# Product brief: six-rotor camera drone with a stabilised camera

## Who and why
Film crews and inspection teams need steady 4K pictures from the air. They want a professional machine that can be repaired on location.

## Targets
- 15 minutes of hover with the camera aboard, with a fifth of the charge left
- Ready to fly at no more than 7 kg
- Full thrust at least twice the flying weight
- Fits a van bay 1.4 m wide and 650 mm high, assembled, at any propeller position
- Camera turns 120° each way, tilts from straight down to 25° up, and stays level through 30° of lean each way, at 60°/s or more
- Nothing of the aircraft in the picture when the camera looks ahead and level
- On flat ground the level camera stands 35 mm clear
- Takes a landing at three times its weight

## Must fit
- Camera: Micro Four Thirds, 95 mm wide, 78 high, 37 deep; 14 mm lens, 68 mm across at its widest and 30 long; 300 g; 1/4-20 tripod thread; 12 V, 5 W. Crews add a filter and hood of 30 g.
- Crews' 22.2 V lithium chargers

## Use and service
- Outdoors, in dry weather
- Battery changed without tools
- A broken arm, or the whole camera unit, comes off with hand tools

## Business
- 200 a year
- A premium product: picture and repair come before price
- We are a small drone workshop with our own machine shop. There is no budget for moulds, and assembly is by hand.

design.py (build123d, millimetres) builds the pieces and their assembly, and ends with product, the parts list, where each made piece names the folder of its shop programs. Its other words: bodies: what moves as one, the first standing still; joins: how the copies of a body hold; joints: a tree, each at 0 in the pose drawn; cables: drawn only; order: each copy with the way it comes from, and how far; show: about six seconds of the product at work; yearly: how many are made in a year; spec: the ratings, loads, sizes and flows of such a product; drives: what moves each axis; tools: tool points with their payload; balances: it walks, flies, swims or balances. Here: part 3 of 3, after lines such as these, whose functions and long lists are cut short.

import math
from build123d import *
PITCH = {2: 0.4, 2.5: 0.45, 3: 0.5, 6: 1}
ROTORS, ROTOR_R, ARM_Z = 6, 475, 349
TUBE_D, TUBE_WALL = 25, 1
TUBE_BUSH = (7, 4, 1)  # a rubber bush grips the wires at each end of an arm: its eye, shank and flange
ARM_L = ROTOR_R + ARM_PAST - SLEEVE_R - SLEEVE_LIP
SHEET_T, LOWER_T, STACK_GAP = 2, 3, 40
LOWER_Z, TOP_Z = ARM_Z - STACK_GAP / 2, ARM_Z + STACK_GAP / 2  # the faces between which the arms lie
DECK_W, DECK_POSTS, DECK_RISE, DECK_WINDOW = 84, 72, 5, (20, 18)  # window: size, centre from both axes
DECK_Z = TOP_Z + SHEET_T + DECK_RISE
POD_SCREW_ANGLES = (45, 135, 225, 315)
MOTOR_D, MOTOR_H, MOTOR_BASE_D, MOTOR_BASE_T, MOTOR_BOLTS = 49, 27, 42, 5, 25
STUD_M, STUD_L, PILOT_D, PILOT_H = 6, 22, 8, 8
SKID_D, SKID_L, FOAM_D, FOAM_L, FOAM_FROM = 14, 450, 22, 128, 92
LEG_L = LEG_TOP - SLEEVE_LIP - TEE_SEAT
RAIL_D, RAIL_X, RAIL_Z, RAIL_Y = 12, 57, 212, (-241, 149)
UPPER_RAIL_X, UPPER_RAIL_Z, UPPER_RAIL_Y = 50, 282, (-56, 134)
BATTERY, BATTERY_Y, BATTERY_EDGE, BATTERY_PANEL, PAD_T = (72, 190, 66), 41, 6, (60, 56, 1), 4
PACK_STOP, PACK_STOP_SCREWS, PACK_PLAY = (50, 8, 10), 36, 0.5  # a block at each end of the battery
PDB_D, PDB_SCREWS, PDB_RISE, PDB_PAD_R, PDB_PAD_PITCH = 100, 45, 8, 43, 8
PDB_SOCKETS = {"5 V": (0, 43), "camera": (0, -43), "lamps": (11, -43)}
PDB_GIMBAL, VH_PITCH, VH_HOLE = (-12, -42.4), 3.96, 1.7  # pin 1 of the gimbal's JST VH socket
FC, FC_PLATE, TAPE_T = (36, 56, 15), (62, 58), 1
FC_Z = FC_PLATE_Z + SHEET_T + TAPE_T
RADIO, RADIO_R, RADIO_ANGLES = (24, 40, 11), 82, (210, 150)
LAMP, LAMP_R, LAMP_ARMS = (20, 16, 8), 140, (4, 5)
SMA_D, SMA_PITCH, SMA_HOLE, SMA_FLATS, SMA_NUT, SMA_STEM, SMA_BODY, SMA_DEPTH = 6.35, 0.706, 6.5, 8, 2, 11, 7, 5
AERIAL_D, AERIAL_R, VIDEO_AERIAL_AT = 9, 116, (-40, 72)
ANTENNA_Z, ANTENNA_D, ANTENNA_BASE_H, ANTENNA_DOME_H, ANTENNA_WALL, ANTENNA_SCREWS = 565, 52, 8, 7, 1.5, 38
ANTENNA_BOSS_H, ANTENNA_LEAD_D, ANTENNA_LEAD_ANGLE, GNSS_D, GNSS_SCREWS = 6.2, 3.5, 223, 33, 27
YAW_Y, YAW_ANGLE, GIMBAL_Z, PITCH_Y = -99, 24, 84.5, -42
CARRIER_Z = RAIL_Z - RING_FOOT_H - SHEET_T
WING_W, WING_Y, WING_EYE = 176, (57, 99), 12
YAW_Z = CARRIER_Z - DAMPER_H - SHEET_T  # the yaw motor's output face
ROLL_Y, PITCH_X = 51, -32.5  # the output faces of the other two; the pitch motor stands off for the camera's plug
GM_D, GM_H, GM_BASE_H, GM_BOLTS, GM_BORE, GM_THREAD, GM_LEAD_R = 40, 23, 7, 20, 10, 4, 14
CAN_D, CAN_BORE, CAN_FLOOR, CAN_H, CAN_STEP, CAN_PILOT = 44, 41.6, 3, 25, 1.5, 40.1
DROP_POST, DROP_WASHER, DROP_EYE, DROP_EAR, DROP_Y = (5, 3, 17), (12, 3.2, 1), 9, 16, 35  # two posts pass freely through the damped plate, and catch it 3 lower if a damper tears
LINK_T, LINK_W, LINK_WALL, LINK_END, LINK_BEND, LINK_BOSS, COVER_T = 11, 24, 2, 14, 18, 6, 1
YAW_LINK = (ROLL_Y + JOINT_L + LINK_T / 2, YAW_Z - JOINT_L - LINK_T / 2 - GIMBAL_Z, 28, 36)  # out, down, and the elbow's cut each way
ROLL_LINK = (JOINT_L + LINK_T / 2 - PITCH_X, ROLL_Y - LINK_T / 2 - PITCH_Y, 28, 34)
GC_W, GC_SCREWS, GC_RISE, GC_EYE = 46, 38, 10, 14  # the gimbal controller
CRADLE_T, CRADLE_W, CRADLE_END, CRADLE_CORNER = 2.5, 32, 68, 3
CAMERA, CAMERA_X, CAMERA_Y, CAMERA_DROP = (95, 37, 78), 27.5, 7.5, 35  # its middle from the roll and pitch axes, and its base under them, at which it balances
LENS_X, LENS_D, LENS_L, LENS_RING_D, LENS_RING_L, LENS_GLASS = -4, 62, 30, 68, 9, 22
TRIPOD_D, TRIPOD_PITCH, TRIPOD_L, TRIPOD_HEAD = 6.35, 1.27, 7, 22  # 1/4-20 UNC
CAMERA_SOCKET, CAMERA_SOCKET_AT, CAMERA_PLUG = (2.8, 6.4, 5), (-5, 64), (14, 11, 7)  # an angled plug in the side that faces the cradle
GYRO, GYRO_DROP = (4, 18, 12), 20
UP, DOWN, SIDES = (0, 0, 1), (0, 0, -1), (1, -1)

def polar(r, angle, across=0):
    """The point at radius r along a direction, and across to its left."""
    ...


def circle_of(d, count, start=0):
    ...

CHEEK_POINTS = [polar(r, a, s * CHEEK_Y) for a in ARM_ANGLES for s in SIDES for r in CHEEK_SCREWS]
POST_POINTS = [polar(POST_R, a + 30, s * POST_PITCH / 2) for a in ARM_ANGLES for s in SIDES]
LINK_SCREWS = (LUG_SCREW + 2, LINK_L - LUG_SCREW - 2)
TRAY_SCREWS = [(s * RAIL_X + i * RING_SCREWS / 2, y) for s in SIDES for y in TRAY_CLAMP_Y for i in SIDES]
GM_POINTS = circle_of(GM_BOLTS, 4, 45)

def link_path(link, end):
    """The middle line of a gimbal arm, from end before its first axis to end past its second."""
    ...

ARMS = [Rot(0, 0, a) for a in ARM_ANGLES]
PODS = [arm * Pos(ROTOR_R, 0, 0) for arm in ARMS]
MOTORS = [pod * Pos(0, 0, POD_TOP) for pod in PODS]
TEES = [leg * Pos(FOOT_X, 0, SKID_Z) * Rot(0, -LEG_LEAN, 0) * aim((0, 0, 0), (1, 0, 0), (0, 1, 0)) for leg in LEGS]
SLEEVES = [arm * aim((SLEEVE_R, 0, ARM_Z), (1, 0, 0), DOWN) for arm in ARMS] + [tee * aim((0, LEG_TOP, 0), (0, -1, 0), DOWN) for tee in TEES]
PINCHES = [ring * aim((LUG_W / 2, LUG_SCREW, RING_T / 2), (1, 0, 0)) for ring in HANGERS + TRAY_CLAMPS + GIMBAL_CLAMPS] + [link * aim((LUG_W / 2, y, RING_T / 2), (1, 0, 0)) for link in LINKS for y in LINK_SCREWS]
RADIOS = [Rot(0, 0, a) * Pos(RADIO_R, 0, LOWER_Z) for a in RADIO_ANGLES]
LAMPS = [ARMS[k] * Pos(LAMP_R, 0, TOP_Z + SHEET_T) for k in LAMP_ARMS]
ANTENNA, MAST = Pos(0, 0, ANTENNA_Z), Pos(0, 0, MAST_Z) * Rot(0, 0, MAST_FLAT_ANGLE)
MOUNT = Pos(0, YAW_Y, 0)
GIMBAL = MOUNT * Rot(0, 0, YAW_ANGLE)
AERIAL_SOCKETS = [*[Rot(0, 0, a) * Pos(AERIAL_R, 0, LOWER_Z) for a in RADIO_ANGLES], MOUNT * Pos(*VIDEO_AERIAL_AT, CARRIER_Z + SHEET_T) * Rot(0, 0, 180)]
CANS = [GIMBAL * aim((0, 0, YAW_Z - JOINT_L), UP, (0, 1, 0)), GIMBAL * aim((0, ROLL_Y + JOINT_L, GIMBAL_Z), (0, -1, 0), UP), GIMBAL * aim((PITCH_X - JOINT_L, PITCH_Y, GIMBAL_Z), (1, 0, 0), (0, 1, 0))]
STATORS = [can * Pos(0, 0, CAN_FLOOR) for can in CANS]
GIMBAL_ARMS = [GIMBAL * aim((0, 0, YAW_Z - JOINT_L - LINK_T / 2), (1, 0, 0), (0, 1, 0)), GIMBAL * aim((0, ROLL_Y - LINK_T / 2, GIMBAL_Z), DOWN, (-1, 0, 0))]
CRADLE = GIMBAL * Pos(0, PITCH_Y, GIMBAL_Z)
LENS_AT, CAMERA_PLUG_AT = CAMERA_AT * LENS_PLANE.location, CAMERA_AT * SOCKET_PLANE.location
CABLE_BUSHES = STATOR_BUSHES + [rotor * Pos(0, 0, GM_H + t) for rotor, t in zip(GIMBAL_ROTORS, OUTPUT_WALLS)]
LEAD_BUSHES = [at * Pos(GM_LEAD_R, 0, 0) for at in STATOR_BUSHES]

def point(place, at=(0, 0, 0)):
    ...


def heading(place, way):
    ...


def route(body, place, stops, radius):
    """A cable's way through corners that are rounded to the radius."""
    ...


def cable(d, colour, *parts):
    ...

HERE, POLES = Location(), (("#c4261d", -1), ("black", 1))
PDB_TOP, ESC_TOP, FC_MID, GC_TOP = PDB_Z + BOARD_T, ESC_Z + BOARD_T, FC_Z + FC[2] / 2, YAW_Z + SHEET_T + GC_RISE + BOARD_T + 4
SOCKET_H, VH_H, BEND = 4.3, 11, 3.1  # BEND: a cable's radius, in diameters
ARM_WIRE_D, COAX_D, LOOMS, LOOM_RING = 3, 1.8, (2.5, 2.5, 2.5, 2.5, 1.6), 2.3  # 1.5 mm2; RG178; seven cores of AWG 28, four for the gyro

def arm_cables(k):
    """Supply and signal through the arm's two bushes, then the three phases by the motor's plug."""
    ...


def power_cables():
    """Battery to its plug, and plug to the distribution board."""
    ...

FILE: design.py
def stack_cables():
    socket, over = PDB_TOP + SOCKET_H, TOP_Z + SHEET_T
    x, y = PDB_SOCKETS["5 V"]
    found = [cable(2, "#c4261d", route("frame", HERE, [(x, y, socket), (x, y, FC_MID), (x, FC[1] / 2, FC_MID)], 7))]
    for radio, s in zip(RADIOS, SIDES):
        top = point(radio, (0, 0, RADIO[2]))
        found.append(cable(2, "#d9772b", route("frame", HERE, [top, (*top[:2], FC_MID + 3), (-40, -s * 14, FC_MID + 3), (-FC[0] / 2, -s * 14, FC_MID + 3)], 7)))
    for at, gap in zip(AERIAL_SOCKETS, (*[AERIAL_R - RADIO_R - RADIO[0] / 2] * 2, -VIDEO_AERIAL_AT[0] - RADIO[1] / 2)):
        found.append(cable(COAX_D, "grey", route("frame", at, [(-gap, 0, SMA_NUT + SMA_BODY / 2), (-SMA_BODY / 2, 0, SMA_NUT + SMA_BODY / 2)], 0)))
    x, y = PDB_SOCKETS["lamps"]
    for lamp, k in zip(LAMPS, LAMP_ARMS):
        stops = [(x, y, socket), (x, y, TOP_Z - 5), point(ARMS[k], (88, 0, TOP_Z - 5)), point(ARMS[k], (108, 0, over + 4)), point(lamp, (-LAMP[0] / 2, 0, 4))]
        found.append(cable(2, "#c4261d", route("frame", HERE, stops, 7)))
    battery = [[(PDB_GIMBAL[0] + k * VH_PITCH, PDB_GIMBAL[1], PDB_TOP + VH_H + rise) for rise in (0, 10)] for k in (0, 1)]
    x, y = PDB_SOCKETS["camera"]
    supply = [[(x - 1.2 * s, y, socket + rise) for rise in (0, 9)] for s in SIDES]
    signal = [[(t, -FC[1] / 2, FC_MID)] for t in (5, 9)]
    colours = ("#c4261d", "black", "black", "white", "#3a6fb5", "#3f9a78")  # battery, its ground, ground, 12 V, two signals
    for first, colour, d, t in zip(battery + supply + signal, colours, (2, 2, 1.5, 1.5, 1.5, 1.5), (-9, -6, -2, 1, 5, 9)):
        stops = [*first, (t, -96, first[-1][2]), (t, -98, 300), (1.6 * t, YAW_Y - GC_W / 2, 245), (t, YAW_Y + 4 - GC_W / 2, 215), (t, YAW_Y + 4 - GC_W / 2, GC_TOP)]
        found.append(cable(d, colour, route("frame", HERE, stops, 8)))
    stops = [(6, GC_W / 2 - 4, GC_TOP), (6, GC_W / 2 - 4, CARRIER_Z + 11), (6, sum(WING_Y) / 2 - RADIO[0] / 2, CARRIER_Z + 9)]
    found.append(cable(1.5, "black", route("frame", MOUNT, stops, 7)))
    lead, eye = ANTENNA_Z + ANTENNA_BASE_H, DECK_WINDOW[1] - 4
    stops = [(*polar(r, ANTENNA_LEAD_ANGLE), z) for r, z in ((GNSS_D / 2, lead), (37, lead), (46, 535), (41, 487))]
    stops += [(-9, -21, 425), (13, -6, 393), (eye, eye, DECK_Z + 9), (eye, eye, FC_Z + FC[2])]
    return found + [cable(ANTENNA_LEAD_D, "black", route("frame", HERE, stops, 12))]


def loom(k):
    """From the gimbal controller, by a loop that takes the twist, through the hollow shafts to a motor (0 to 2), the camera (3) or its gyro (4)."""
    a, b = polar(LOOM_RING, 180 + 72 * k)  # its place in the shafts, along and across the arm
    x, y = polar(GC_W / 2 - 3, 180 * (k % 2), 3 * k - 6)
    bend, wall, top = BEND * LOOMS[k], LINK_T / 2 + CAN_FLOOR, GC_TOP + 12 + 2 * k
    parts = [route("frame", MOUNT, [(x, y, GC_TOP), (x, y, top), (-b, a, top), (-b, a, YAW_Z)], bend)]
    if k == 0:
        return parts + [route("yaw", GIMBAL_ARMS[0], [(a, wall + 4, 0), (a, -2, 0), (GM_LEAD_R, -2, 0), (GM_LEAD_R, wall, 0)], bend)]
    for n, (body, link) in enumerate((("yaw", YAW_LINK), ("roll", ROLL_LINK))):
        out, down = link[:2]
        ends = k == n + 1
        y, z = (GM_LEAD_R - down, 0) if ends else (a - down, b)
        stops = [(a, wall + 4 if n == 0 else wall + 1, b), (a, -0.5, b), *[(*p, 2.4 * b) for p in link_path(link, 0)[1:3]], (out + 0.5, y, z), (out - wall - 4 * (not ends), y, z)]
        parts.append(route(body, GIMBAL_ARMS[n], stops, bend))
        if ends:
            return parts
    side, y = PITCH_X + CRADLE_T, CAMERA_Y + CAMERA_SOCKET_AT[0]
    plug = (CAMERA_X - (CAMERA[0] + CAMERA_PLUG[2]) / 2, y, CAMERA_SOCKET_AT[1] - CAMERA_DROP - 0.75 * CAMERA_PLUG[0])
    x, y, z = plug if k == 3 else (side + GYRO[0] / 2, -1.5, GYRO[2] / 2 - GYRO_DROP)
    return parts + [route("pitch", CRADLE, [(PITCH_X - 4, y, math.copysign(1.5, z)), (x, y, math.copysign(1.5, z)), (x, y, z)], bend)]


# ---- Order of assembly


def copies(name, count, group=0):
    """The names of that group of copies."""
    return [f"{name}-{group * count + n + 1}" for n in range(count)]


def put(names, way=UP, travel=30, place=HERE):
    return {"put": [names] if isinstance(names, str) else names, "from": heading(place, way), "travel": travel}


def group(name, first, *steps):
    return {"group": name, "steps": [{"put": [first]}, *steps]}


def handed(name, k):
    return f"{'CW' if k % 2 else 'CCW'} {name}-{k // 2 + 1}"


def motor_parts(k):
    return [f"Motor base-{k + 1}", f"Motor stator-{k + 1}", *copies("Motor bearing", 2, k), f"Motor magnet ring-{k + 1}", handed("motor bell", k)]


def gimbal_stator(k):
    return [f"Gimbal motor {part}-{k + 1}" for part in ("base", "encoder", "stator")] + copies("Gimbal motor bearing", 2, k)


def root_steps(k, cheeks):
    """The sleeve is bonded on in a jig, which holds its flanges square to the motor mount or the skid."""
    at = SLEEVES[k]
    sides = [put(names, (0, s, 0), 15, at) for n, s in enumerate(SIDES) for names in (copies("Root dowel", 2, 2 * k + n), cheeks[n], copies("Root screw", 2, 2 * k + n))]
    return [put(f"Root sleeve-{k + 1}", DOWN, 70, at), put(f"Collar screw-{k + 1}", (0, -1, 0), 10, at), *sides]


def arm_steps(k):
    """The board is soldered on the bench. Its supply leads are drawn through the arm, and the motor is plugged in from the side that is closed last."""
    n, pod, screws, (inner, outer) = k + 1, PODS[k], copies("Shell screw", 8, k), copies("Tube bush", 2, k)
    screw = lambda i: put(screws[i], (*polar(1, POD_SCREW_ANGLES[i // 2]), 0), 10, pod)
    slip = {"put": [outer], "path": [[length * v for v in heading(pod, way)] for length, way in ((TUBE_BUSH[1] + 1, (1, 0, 0)), (50, (0, 1, 0)))]}
    return [group(f"controller {n}", f"Pod floor-{n}", put(f"Thermal pad-{n}"), put(f"Speed controller-{n}"), put(copies("Board screw", 2, k))),
            group(f"arm {n}", f"Motor mount-{n}", put(motor_parts(k)), put(copies("Motor screw", 4, k), DOWN), put(copies("Tube clamp", 2, k), DOWN), put(f"Arm tube-{n}", DOWN),
                  put(copies("Clamp cap", 2, k), DOWN), put(copies("Clamp screw", 4, k), DOWN, 50), *root_steps(k, copies("Arm cheek", 2, k)),
                  put(f"Right pod shell-{n}", (0, -1, 0), 50, pod), screw(5), screw(7), put(f"@controller {n}", DOWN), screw(4), screw(6),
                  slip, put(inner, DOWN, 20, SLEEVES[k]), put(f"Motor plug-{n}", (0, 1, 0), 30, pod), put(f"Left pod shell-{n}", (0, 1, 0), 50, pod), *map(screw, range(4)))]


def leg_step(k):
    n, tee, foam = k + 1, TEES[k], copies("Skid sleeve", 2, k)
    return group(f"leg {n}", f"Leg tube-{n}", put(f"Skid tee-{n}", (0, -1, 0), 40, tee), put(f"Skid tube-{n}", (1, 0, 0), SKID_L, tee), *root_steps(ROTORS + k, copies("Leg cheek", 2, k)),
                 put(foam[0], (1, 0, 0), 150, tee), put(foam[1], (-1, 0, 0), 150, tee))


def rail_step(k):
    """The rings go on the rail loose, and only then are they screwed down, so that the rail lines them up."""
    front, middle, rear = copies("Rail clamp", 3, k)
    return group(f"rail {k + 1}", f"Payload rail-{k + 1}", put(front, AFT, 145), put(middle, AFT, 100), put(f"Drop link-{2 * k + 2}", AFT, 30), put(rear, AFT, 15))


FORE, AFT, CAN_NAMES = (0, -1, 0), (0, 1, 0), ["Yaw can-1", *copies("Motor can", 2)]
RINGS = copies("Rail hanger", 4) + copies("Rail clamp", 6) + copies("Bright rail clamp", 2) + copies("Rail clamp", 2, 3) + [link for link in copies("Drop link", 4) for _ in LINK_SCREWS]


def bush_step(name, place, arm):
    """Through the arm's open side, then into its hole."""
    return {"put": [name], "path": [[(LINK_WALL + 0.5) * v for v in heading(place, UP)], [LINK_W * v for v in heading(GIMBAL_ARMS[arm], UP)]]}


def stator_bushes(k, arm):
    return [bush_step(f"Cable bush-{k + 1}", CABLE_BUSHES[k], arm), bush_step(f"Lead bush-{k + 1}", LEAD_BUSHES[k], arm)]


def joint_steps(k):
    can = CANS[k]
    return [put(CAN_NAMES[k], UP, 25, can), put([*gimbal_stator(k), f"Gimbal motor rotor-{k + 1}"], UP, 30, can), put(copies("Stator screw", 4, k), DOWN, 25, can)]


ORDER = [
    *[step for k in range(ROTORS) for step in arm_steps(k)], leg_step(0), leg_step(1),
    rail_step(0), rail_step(1),
    group("tray", "Battery tray-1", put("Battery pad-1"), put(copies("Battery stop", 2)), put(copies("Battery stop screw", 4), DOWN), put("@rail 1", (1, 0, 0), 40), put("@rail 2", (-1, 0, 0), 40),
          put(copies("Tray screw", len(TRAY_SCREWS))), put(copies("Upper rail", 2), FORE, 200), put(["Rail hanger-2", "Rail hanger-4"], FORE, 140), put(["Rail hanger-1", "Rail hanger-3"], FORE, 50),
          put(["Drop link-1", "Drop link-3"], FORE, 220)),
    group("antenna", "Antenna base-1", put("Mast head-1", DOWN), put(copies("Antenna screw", 3), DOWN), put("GNSS receiver-1"), put(copies("Antenna screw", 3, 2)), put("Antenna dome-1"),
          put(copies("Antenna screw", 3, 1), DOWN), put("Mast-1", DOWN), put("Head set screw-1", (1, 0, 0), 10, MAST)),
    group("distribution board", "Distribution board-1", put(copies("Branch fuse", ROTORS)), put(copies("Controller damper", 4))),
    {"group": "camera", "steps": [{"put": ["Camera body-1", "Camera lens-1", "Camera glass-1"]}, put("Camera plug-1", UP, 15, CAMERA_PLUG_AT)]},
    group("deck", "Deck-1", put("Mast foot-1"), put(copies("Mast foot screw", 4), DOWN)),
    group("roof", "Top plate-1", put(copies("Deck spacer", 4)), put("@deck"), put(copies("Deck screw", 4)), put(copies("Deck nut", 4), DOWN), put(copies("Nose lamp", 2))),
    group("damped plate", "Damped plate-1", put("Cable bush-4"), put("Yaw stop screw-1", DOWN), put("Yaw stop nut-1"), put(copies("Gimbal board post", 4)), put(copies("Gimbal board screw", 4), DOWN)),
    group("roll arm", "Roll arm-1", bush_step("Cable bush-5", CABLE_BUSHES[4], 1), *stator_bushes(2, 1), put("Roll stop screw-1", (0, 1, 0), 10, GIMBAL_ARMS[1])),
    group("cradle", "Camera cradle-1", put("Cradle bush-1", UP, 10, CANS[2]), put("Pitch stop screw-1", DOWN, 10, CANS[2])),
    group("gimbal", "Yaw arm-1", *stator_bushes(0, 0), *stator_bushes(1, 0), *joint_steps(0), *joint_steps(1), put("@damped plate"), put(copies("Output screw", 4)), put("Gimbal controller-1"), put(copies("Gimbal board screw", 4, 1)),
          put("@roll arm", UP, 20, CANS[1]), put(copies("Output screw", 4, 1), UP, 25, CANS[1]), *joint_steps(2), put("@cradle", UP, 20, CANS[2]), put(copies("Output screw", 4, 2), UP, 20, CANS[2]),
          put("Camera gyro-1", UP, 20, CANS[2]), put("Yaw arm cover-1", UP, 15, GIMBAL_ARMS[0]), put(copies("Cover screw", 2), UP, 15, GIMBAL_ARMS[0]), put("Roll arm cover-1", DOWN),
          put(copies("Cover screw", 2, 1), DOWN), put("Yaw cap-1", DOWN, 10), *[put(names, DOWN, 35, CANS[k + 1]) for k in (0, 1) for names in (f"Motor cap-{k + 1}", copies("Cap screw", 2, k))],
          put("@camera", FORE, 60, GIMBAL), put("Camera screw-1", DOWN, 15)),
    {"put": ["Lower plate-1"]}, put("Plate grommet-1"), put(copies("Stack post", len(POST_POINTS))), *[put(f"@arm {k + 1}", UP, 50) for k in range(ROTORS)],
    put(copies("Lower plate screw", len(CHEEK_POINTS + POST_POINTS)), DOWN), put(copies("Board post", 4)), put(copies("Board post screw", 4), DOWN),
    put("@tray", DOWN, 120), put(copies("Hanger screw", 8)), put(copies("Rail clamp", 2, 3), FORE, 190), put(copies("Bright rail clamp", 2), FORE, 120),
    group("carrier", "Gimbal carrier-1", put("Video transmitter-1"), put("Aerial socket-3"), put("Aerial nut-3", DOWN), put(copies("Safety post", 2), DOWN), put(copies("Safety bolt", 2))),
    put("@carrier", DOWN, 40), put(copies("Carrier screw", 8), DOWN),
    *[put(f"Pinch screw-{k + 1}", UP, 15, at) for k, at in enumerate(PINCHES)], put("@leg 1", DOWN), put("@leg 2", DOWN), put(copies("Leg screw", 8)),
    put("@distribution board", UP, 60), put(copies("Distribution board screw", 4)), put("Controller plate-1"), put("Controller pad-1"), put("Flight controller-1"),
    put(copies("Aerial socket", 2), UP, 60), put(copies("Aerial nut", 2), DOWN),
    put(["Control receiver-1", "Telemetry radio-1"], UP, 60), put(copies("Arm plug", ROTORS), UP, 40), put("@roof"), put(copies("Top plate screw", len(CHEEK_POINTS + POST_POINTS))), put("@antenna", UP, 40), put("Mast set screw-1", (1, 0, 0), 10, MAST),
    put(["Control aerial-1", "Telemetry aerial-1", "Video aerial-1"], DOWN), put(copies("Damper ball", 4), DOWN), put("@gimbal", DOWN, 25),
    put(copies("Safety washer", 2), DOWN, 10), put(copies("Safety bolt", 2, 1), DOWN, 10),

    {"put": ["Lead tie-1"], "in_place": "tied"}, {"put": ["Battery-1", "Battery end board-1"], "path": [[0, 0, PACK_STOP[2] - PAD_T + 0.5], [0, 220, 0]]},
    {"put": copies("Battery strap", 2), "in_place": "wound"}, put("Battery plug-1", AFT),
    put(copies("CCW propeller", 3) + copies("CW propeller", 3)), put(copies("Hub washer", ROTORS)), put(copies("Hub nut", ROTORS)),
]

# ---- The product

CARBON, BLACK, BRIGHT, NYLON = "#232427 plastic", "black anodised", "aluminium", "#1c1c1e plastic"
LAMINATE, ALLOY, SHEET_ALLOY, HARD_ALLOY = "phenolic laminate", "aluminium 6061-T6", "aluminium 5052-H32", "aluminium 7075-T6"
MADE = {
    (LAMINATE, CARBON): ["Lower plate", "Top plate", "Deck", "Controller plate", "Battery tray", "Gimbal carrier", "Damped plate", "Yaw arm cover", "Roll arm cover", "Yaw cap"],
    (ALLOY, BLACK): ["Arm cheek", "Leg cheek", "Root sleeve", "Tube clamp", "Clamp cap", "Pod floor", "Rail hanger", "Drop link", "Rail clamp", "Yaw can", "Motor can", "Motor cap", "Yaw arm", "Roll arm"],
    (HARD_ALLOY, BLACK): ["Mast"],
    (ALLOY, BRIGHT): ["Motor mount", "Mast foot", "Mast head"],
    (SHEET_ALLOY, BLACK): ["Left pod shell", "Right pod shell", "Camera cradle"],
    ("foam", "#1e1e20 rubber"): ["Skid sleeve", "Battery pad", "Controller pad"],
    ("silicone", "#8fa3b8 rubber"): ["Thermal pad"],
    ("PA12", NYLON): ["Antenna base", "Skid tee", "Battery stop"],
    ("PA12", "white plastic"): ["Antenna dome"],
    ("FR4", "green plastic"): ["Speed controller", "Distribution board"],
}
STANDARD = {
    "ISO7380 M3x6": ["Board post screw", "Distribution board screw"], "ISO7380 M3x10": ["Root screw"],
    "ISO7380 M3x8": ["Lower plate screw", "Top plate screw", "Motor screw", "Leg screw", "Hanger screw", "Tray screw", "Carrier screw", "Safety bolt"],
    "ISO7380 M2.5x4": ["Shell screw"], "ISO7380 M2.5x5": ["Board screw"], "ISO7380 M2.5x6": ["Mast foot screw", "Gimbal board screw"],
    "ISO4762 M2.5x4": ["Roll stop screw", "Pitch stop screw"], "ISO4762 M2.5x6": ["Yaw stop screw"], "ISO10511 M2.5": ["Yaw stop nut"],
    "ISO4762 M2x6": ["Cover screw"], "ISO4762 M2.5x5": ["Output screw"], "ISO4762 M2.5x8": ["Stator screw"], "ISO4762 M2.5x16": ["Cap screw"], "ISO4762 M2.5x30": ["Clamp screw"],
    "ISO4762 M3x12": ["Pinch screw"], "ISO4762 M3x16": ["Deck screw"], "ISO10511 M3": ["Deck nut"], "ISO7040 M6": ["Hub nut"], "ISO7089 M6": ["Hub washer"],
    "ISO4026 M3x4": ["Mast set screw", "Collar screw"], "ISO4026 M2.5x3": ["Head set screw"], "TAPPING 2.2x6.5": ["Antenna screw", "Battery stop screw"],
}
UNLOCKED = ("Deck screw", "Yaw stop screw", "Antenna screw", "Battery stop screw")  # these have a lock nut, or cut their own thread
BY_COMPASS = ("Antenna screw", "Head set screw")  # austenitic, not magnetic
MOTOR = "brushless outrunner motor 4110, 370 KV, 22.2 V, 22 A, 22 N thrust, with M6 propeller adapter"
GIMBAL_MOTOR = "hollow-shaft brushless gimbal motor 3508, wound for 22.2 V, 0.1 N m, with magnetic encoder"
CAMERA_UNIT = "Micro Four Thirds 4K camera with 14 mm lens, 12 V 5 W"
PACK = "lithium polymer battery pack 6S, 22.2 V, 12 Ah, 15 C, with protection board and thermistor"
SMA = "SMA bulkhead socket, angled, with nut and RG178 lead"


def bought(name, material, finish, grams, threads=()):
    return {"bought": name, "material": material, "finish": finish, "grams": grams, **({"threads": list(threads)} if threads else {})}


def thread(m, start, end, male=False, pitch=None):
    return {"male": male, "d": m, "pitch": pitch or PITCH[m], "from": list(start), "to": list(end)}


def threaded_spacer(m, length, grams):
    return bought(f"aluminium round spacer M{m} x {length}, threaded", "aluminium", BLACK, grams, [thread(m, (0, 0, 0), (0, 0, length))])


def carbon_tube(d, length):
    grams = round(math.pi * (d - TUBE_WALL) * TUBE_WALL * length * 0.00155, 1)
    return bought(f"roll-wrapped carbon fibre tube {d} x {d - 2 * TUBE_WALL}, {length} long", "carbon fibre", CARBON, grams)


def sma_thread(start, end, male=False):
    return [thread(SMA_D, (0, 0, start), (0, 0, end), male, SMA_PITCH)]


PIECES = {
    **{name: {"folder": name.lower().replace(" ", "_"), "material": material, "finish": finish} for (material, finish), names in MADE.items() for name in names},
    "Bright rail clamp": {"folder": "rail_clamp", "material": ALLOY, "finish": BRIGHT},
    **{name: {"bought": size + " thread lock" * (name.endswith("screw") and name not in UNLOCKED), "finish": "stainless steel" if name in BY_COMPASS else "black zinc"} for size, names in STANDARD.items() for name in names},
    "Root dowel": {"bought": "ISO2338 3x10", "finish": "steel"},
    "Arm tube": carbon_tube(TUBE_D, ARM_L), "Leg tube": carbon_tube(TUBE_D, LEG_L), "Skid tube": carbon_tube(SKID_D, SKID_L),
    "Upper rail": carbon_tube(RAIL_D, UPPER_RAIL_Y[1] - UPPER_RAIL_Y[0]), "Payload rail": carbon_tube(RAIL_D, RAIL_Y[1] - RAIL_Y[0]),
    **{f"{hand} propeller": bought(f"propeller 17 x 5.8 inch, {hand}, balanced, to 9000 rpm", "PA6-GF30", "#c3c5c8 plastic", 47) for hand in ("CCW", "CW")},
    "Tube bush": bought("slit rubber cable bush for a 23 mm tube, eye 7", "rubber", "black rubber", 1),
    "Safety post": threaded_spacer(3, DROP_POST[2], 0.6),
    "Safety washer": bought("large washer 3.2 x 12 x 1", "stainless steel", "stainless steel", 0.8),
    "Lead tie": {**bought("cable tie 3.6 x 140, nylon, 180 N", "PA66", NYLON, 0.7), "flexible": True},
    "Arm plug": bought("XT60 plug and socket, mated, 30 A, 60 A peak", "PA6", "#e0a030 plastic", 6.5),  # drawn as one
    "Motor plug": bought("MR60 three-pole plug and socket, mated, 30 A, 60 A peak", "PA6", "#e0a030 plastic", 7),  # drawn as one
    "Stack post": threaded_spacer(3, STACK_GAP, 2.3),  # tapped 10 deep from each end, and drawn through
    "Board post": threaded_spacer(3, PDB_RISE, 0.5), "Gimbal board post": threaded_spacer(2.5, GC_RISE, 0.4),
    "Deck spacer": bought(f"aluminium round spacer M3 x {DECK_RISE}, plain, outside 6", "aluminium", BLACK, 0.3),
    "Motor base": bought(MOTOR, "aluminium 7075", BRIGHT, 16, [thread(3, (x, y, 0), (x, y, MOTOR_BASE_T)) for x, y in circle_of(MOTOR_BOLTS, 4, 45)]),
    "Motor stator": bought(MOTOR, "copper on silicon steel", "copper", 56),
    "Motor bearing": bought(MOTOR, "bearing steel", "steel", 1),
    "Motor magnet ring": bought(MOTOR, "steel with neodymium magnets", BLACK, 33),
    **{f"{hand} motor bell": bought(MOTOR, "aluminium and steel", "chrome", 21, [thread(STUD_M, (0, 0, MOTOR_H + PILOT_H), (0, 0, MOTOR_H + STUD_L), True)]) for hand in ("CCW", "CW")},
    "Gimbal motor base": bought(GIMBAL_MOTOR, "aluminium", BLACK, 16, [thread(2.5, (x, y, 0), (x, y, GM_THREAD)) for x, y in GM_POINTS]),
    "Gimbal motor encoder": bought(GIMBAL_MOTOR, "FR4", "green plastic", 1.5),
    "Gimbal motor stator": bought(GIMBAL_MOTOR, "copper on silicon steel", "copper", 32),
    "Gimbal motor bearing": bought(GIMBAL_MOTOR, "bearing steel", "steel", 3),
    "Gimbal motor rotor": bought(GIMBAL_MOTOR, "aluminium and steel", BLACK, 33, [thread(2.5, (x, y, GM_H), (x, y, GM_H - GM_THREAD)) for x, y in GM_POINTS]),
    "Camera body": bought(CAMERA_UNIT, "magnesium", "#25272c paint", 225, [thread(TRIPOD_D, (0, 0, 0), (0, 0, TRIPOD_L), pitch=TRIPOD_PITCH)]),
    "Camera lens": bought(CAMERA_UNIT, "aluminium", BLACK, 70),
    "Camera glass": bought(CAMERA_UNIT, "glass", "#1d2a26 plastic", 5),
    "Camera screw": bought("camera screw 1/4-20 UNC x 7, head 22", "stainless steel", "steel", 9, [thread(TRIPOD_D, (0, 0, 0), (0, 0, -TRIPOD_L), True, TRIPOD_PITCH)]),
    "Camera gyro": bought("gimbal IMU sensor module, cased, self-adhesive, 3.3 V", "ABS", NYLON, 2),
    "Camera plug": bought("angled camera plug for power, video and control", "PVC", NYLON, 2),
    "Gimbal controller": bought("three-axis gimbal controller board with motor drivers, 8 to 26 V, 1.5 A an axis", "FR4", "#1f4f8f plastic", 14),
    "Cable bush": bought("nylon cable bush for an 11.5 mm hole, 2 long", "PA6", NYLON, 0.1),
    "Cradle bush": bought("nylon cable bush for an 11.5 mm hole, 2.5 long", "PA6", NYLON, 0.1),
    "Lead bush": bought("nylon cable bush for an 8 mm hole, 2 long", "PA6", NYLON, 0.1),
    "Plate grommet": bought("rubber grommet for a 40 mm hole, 40 x 32, 3 mm panel", "rubber", "black rubber", 7),
    "Damper ball": bought("gimbal damping ball 14 x 12, for 8 mm holes, 50 Shore A, 3 N/mm", "silicone", "black rubber", 1.3),
    "Controller damper": bought("soft damping ball 11 x 10, for 5 mm holes, 0.3 N/mm", "silicone", "#b9bcc4 rubber", 0.5),
    "Battery": bought(PACK, "lithium polymer", "#9b9b9d plastic", 1545),
    "Battery end board": bought(PACK, "FR4", "#33322b plastic", 5),
    "Battery strap": bought("hook-and-loop battery strap 20 x 400", "fabric", "#b3202a fabric", 8),
    "Battery plug": bought("QS8-S anti-spark plug and socket, mated, 150 A", "PA6", "#e0a030 plastic", 34),  # drawn as one
    "Branch fuse": bought("surface-mount fuse 30 A, 60 V DC, 10 x 3.1 x 3.1", "ceramic", "white plastic", 0.3),
    "Aerial socket": bought(SMA, "brass", "brass", 3, sma_thread(0, -SMA_STEM, True)), "Aerial nut": bought(SMA, "brass", "brass", 0.4, sma_thread(0, SMA_NUT)),
    "Control aerial": bought("whip aerial 2.4 GHz, sleeve dipole, SMA", "TPE", NYLON, 6, sma_thread(0, SMA_DEPTH)),
    "Telemetry aerial": bought("whip aerial 433 MHz, helical, SMA", "TPE", NYLON, 8, sma_thread(0, SMA_DEPTH)),
    "Video aerial": bought("stub aerial 5.8 GHz, sleeve dipole, SMA", "TPE", NYLON, 4, sma_thread(0, SMA_DEPTH)),
    "Flight controller": bought("flight controller, cased, with two IMUs and barometer, 5 V 2 W", "ABS", "#d5d5dc plastic", 34),
    "Control receiver": bought("radio control receiver 2.4 GHz, self-adhesive, 5 V 0.5 W", "ABS", NYLON, 12),
    "Telemetry radio": bought("telemetry radio 433 MHz, self-adhesive, 5 V 0.5 W", "ABS", NYLON, 14),
    "Video transmitter": bought("video transmitter 5.8 GHz, self-adhesive, 12 V 3 W", "aluminium", BLACK, 20),
    "GNSS receiver": bought("GNSS receiver and compass module with patch antenna, 5 V 0.3 W", "FR4", "green plastic", 12),
    "Nose lamp": bought("LED lamp module, red, self-adhesive, 12 V 0.5 W", "PC", "#c8303c plastic", 3),
}
RING_RAILS = ["Upper rail-1"] * 2 + ["Upper rail-2"] * 2 + ["Payload rail-1"] * 3 + ["Payload rail-2"] * 3 + copies("Payload rail", 2) * 2 + [f"{rail} rail-{n}" for n in (1, 1, 2, 2) for rail in ("Payload", "Upper")]
BUSHED = ["Yaw arm-1", "Yaw arm-1", "Roll arm-1", "Damped plate-1", "Roll arm-1"]
STUCK = [
    *[(lamp, "Top plate-1") for lamp in copies("Nose lamp", 2)], ("Battery pad-1", "Battery tray-1"), ("Controller pad-1", "Controller plate-1"), ("Flight controller-1", "Controller pad-1"),
    ("Control receiver-1", "Lower plate-1"), ("Telemetry radio-1", "Lower plate-1"), ("Video transmitter-1", "Gimbal carrier-1"),
    ("Camera gyro-1", "Camera cradle-1"), ("Yaw cap-1", "Yaw arm-1")]
GIMBAL_AXES = (("yaw", "frame", (-150 - YAW_ANGLE, 150 - YAW_ANGLE)), ("roll", "yaw", (-35, 35)), ("pitch", "roll", (-30, 90)))  # the controller's limits; pitch + looks down

product = {
    "name": "Hexacopter camera drone with three-axis gimbal",
    "yearly": 200,
    "pieces": PIECES,
    "bodies": {
        "frame": ["Lower plate-1"],
        **{f"rotor {k + 1}": [*motor_parts(k)[-2:], handed("propeller", k), f"Hub washer-{k + 1}", f"Hub nut-{k + 1}"] for k in range(ROTORS)},
        "yaw": ["Yaw arm-1", "Yaw arm cover-1", "Yaw cap-1", "Motor cap-1", *CAN_NAMES[:2], *gimbal_stator(0), *gimbal_stator(1), *copies("Stator screw", 8),
                *copies("Cover screw", 2), *copies("Cap screw", 2), *copies("Cable bush", 2), *copies("Lead bush", 2)],
        "roll": ["Roll arm-1", "Roll arm cover-1", "Gimbal motor rotor-2", CAN_NAMES[2], "Motor cap-2", *gimbal_stator(2), *copies("Output screw", 4, 1), *copies("Stator screw", 4, 2),
                 *copies("Cover screw", 2, 1), *copies("Cap screw", 2, 1), "Cable bush-3", "Cable bush-5", "Lead bush-3", "Roll stop screw-1"],
        "pitch": ["Camera cradle-1", "Gimbal motor rotor-3", "Camera gyro-1", "Camera body-1", "Camera lens-1", "Camera glass-1", "Camera screw-1", "Camera plug-1", "Cradle bush-1", "Pitch stop screw-1", *copies("Output screw", 4, 2)],
    },
    "joins": [
        *[[name, f"Root sleeve-{k + 1}", "glue"] for k, name in enumerate(copies("Arm tube", ROTORS) + copies("Leg tube", 2))],  # epoxy
        *[[f"{name} tube-{n}", f"Skid tee-{n}", "glue"] for n in (1, 2) for name in ("Leg", "Skid")],
        *[[dowel, f"Root sleeve-{k + 1}", "press"] for k in range(len(SLEEVES)) for dowel in copies("Root dowel", 4, k)],
        *[[bush, f"{holder}-{k + 1}", "press"] for k in range(ROTORS) for bush, holder in zip(copies("Tube bush", 2, k), ("Root sleeve", "Arm tube"))],
        *[[ring, rail, "clamp"] for ring, rail in zip(RINGS, RING_RAILS)],
        *[[bush, wall, "glue"] for name, count in (("Cable bush", 5), ("Lead bush", 3)) for bush, wall in zip(copies(name, count), BUSHED)],
        ["Cradle bush-1", "Camera cradle-1", "glue"], ["Mast head-1", "Mast-1", "glue"], ["Camera plug-1", "Camera body-1", "press"],
        ["Plate grommet-1", "Lower plate-1", "snap"],  # rubber, squeezed through its hole
        *[[ball, plate, "snap"] for ball in copies("Damper ball", 4) for plate in ("Gimbal carrier-1", "Damped plate-1")],  # pulled through by their tips
        *[[ball, plate, "snap"] for ball in copies("Controller damper", 4) for plate in ("Distribution board-1", "Controller plate-1")],
        *[[foam, f"Skid tube-{k + 1}", "press"] for k in (0, 1) for foam in copies("Skid sleeve", 2, k)],  # foam, stretched on
        *[[strap, held, "tie"] for strap in copies("Battery strap", 2) for held in ("Battery-1", "Battery tray-1")],  # closed by hook and loop
        ["Lead tie-1", "Lower plate-1", "tie"],
        *[[name, "Distribution board-1", "glue"] for name in copies("Branch fuse", ROTORS)],  # soldered
        *[[held, on, "glue"] for held, on in STUCK],  # self-adhesive tape, not liquid glue
        ["Battery end board-1", "Battery-1", "glue"], ["Camera glass-1", "Camera lens-1", "glue"],  # each is one unit as sold
    ],
    "joints": [
        *[{"name": f"rotor {k + 1}", "type": "hinge", "on": "frame", "moves": f"rotor {k + 1}", "at": point(MOTORS[k]), "axis": list(DOWN if k % 2 else UP)} for k in range(ROTORS)],
        *[{"name": name, "type": "hinge", "on": on, "moves": name, "at": point(at, (0, 0, GM_H / 2)), "axis": heading(at, UP), "range": list(span)} for (name, on, span), at in zip(GIMBAL_AXES, STATORS)],
    ],
    "drives": [
        *[{"joint": f"rotor {k + 1}", "by": [f"Motor stator-{k + 1}", f"Motor magnet ring-{k + 1}"], "rated": 0.3, "peak": 0.55, "speed": 36000} for k in range(ROTORS)],
        {"joint": "yaw", "by": ["Gimbal motor rotor-1", "Gimbal motor stator-1"], "rated": 0.1, "peak": 0.2, "speed": 90},
        *[{"joint": name, "by": [f"Gimbal motor stator-{n}", f"Gimbal motor rotor-{n}"], "rated": 0.1, "peak": 0.2, "speed": 90} for name, n in (("roll", 2), ("pitch", 3))],
    ],
    "tools": [{"on": "Camera lens-1", "at": point(LENS_AT, (0, 0, LENS_L)), "payload_kg": 0.03}],  # a filter and hood; the camera itself is drawn
    "balances": True,  # it flies; on the ground it stands on its skids
    # 22.2 V, 40 A in hover, 108 A at full thrust and 132 A while all rotors speed up: battery (180 A) with its own protection board, QS8-S plug (150 A, the hard stop),
    #   10 mm2 leads, distribution board (140 A).
    #   Six speed controllers take 18 A each at full thrust and 22 A at peak, by a 30 A fuse, an XT60 plug and a red and a black wire of 1.5 mm2 in the arm tube.
    #   Each drives its motor by three phase leads of 1.5 mm2 and an MR60 plug, and gets its throttle from the flight controller.
    # 22.2 V, 4.5 A at peak, by a 6.3 A fuse and a JST VH plug (10 A): the gimbal controller, with a driver of 1.5 A for each motor and an input for each encoder and the gyro.
    # 5 V, 2 A, from a fused converter on the distribution board: flight controller, and through it control receiver, telemetry radio and GNSS receiver, 0.7 A in all.
    #   The radio disarms the motors. Each radio has a coaxial lead to its aerial.
    # 12 V, 2 A, from a second fused converter: both lamps and, by way of the gimbal controller's sockets, camera and video transmitter, 0.75 A in all.
    #   Five looms pass through the hollow shafts: one to each gimbal motor with its encoder, one to the camera and one to its gyro.
    # A lead of several cores is drawn as one cable, and the small signal plugs are left out
    "cables": [*[c for k in range(ROTORS) for c in arm_cables(k)], *power_cables(), *stack_cables(), *[cable(d, "black", *loom(k)) for k, d in enumerate(LOOMS)]],
    "order": ORDER,
    "show": [
        {"move": {**{f"rotor {k + 1}": 720 * n for k in range(ROTORS)}, **gimbal}, "seconds": 1.5, "steady": True}
        for n, gimbal in enumerate(({"yaw": -80, "pitch": 20}, {"yaw": -24, "pitch": 85, "roll": -15}, {"yaw": 75, "pitch": -20, "roll": 22}, {"yaw": 0, "pitch": 0, "roll": 0}), 1)],
    "spec": {"grams": 6500, "volts": 22.2, "watts": 885, "run_hours": 0.24, "use": "outdoor",  # in dry weather: motors and boards are open to the air
             "loads": [{"on": f"Motor mount-{k + 1}", "newtons": 22, "way": list(UP), "at": point(MOTORS[k])} for k in (0, 1)]},  # full thrust, on an arm over a leg and on one between them
}
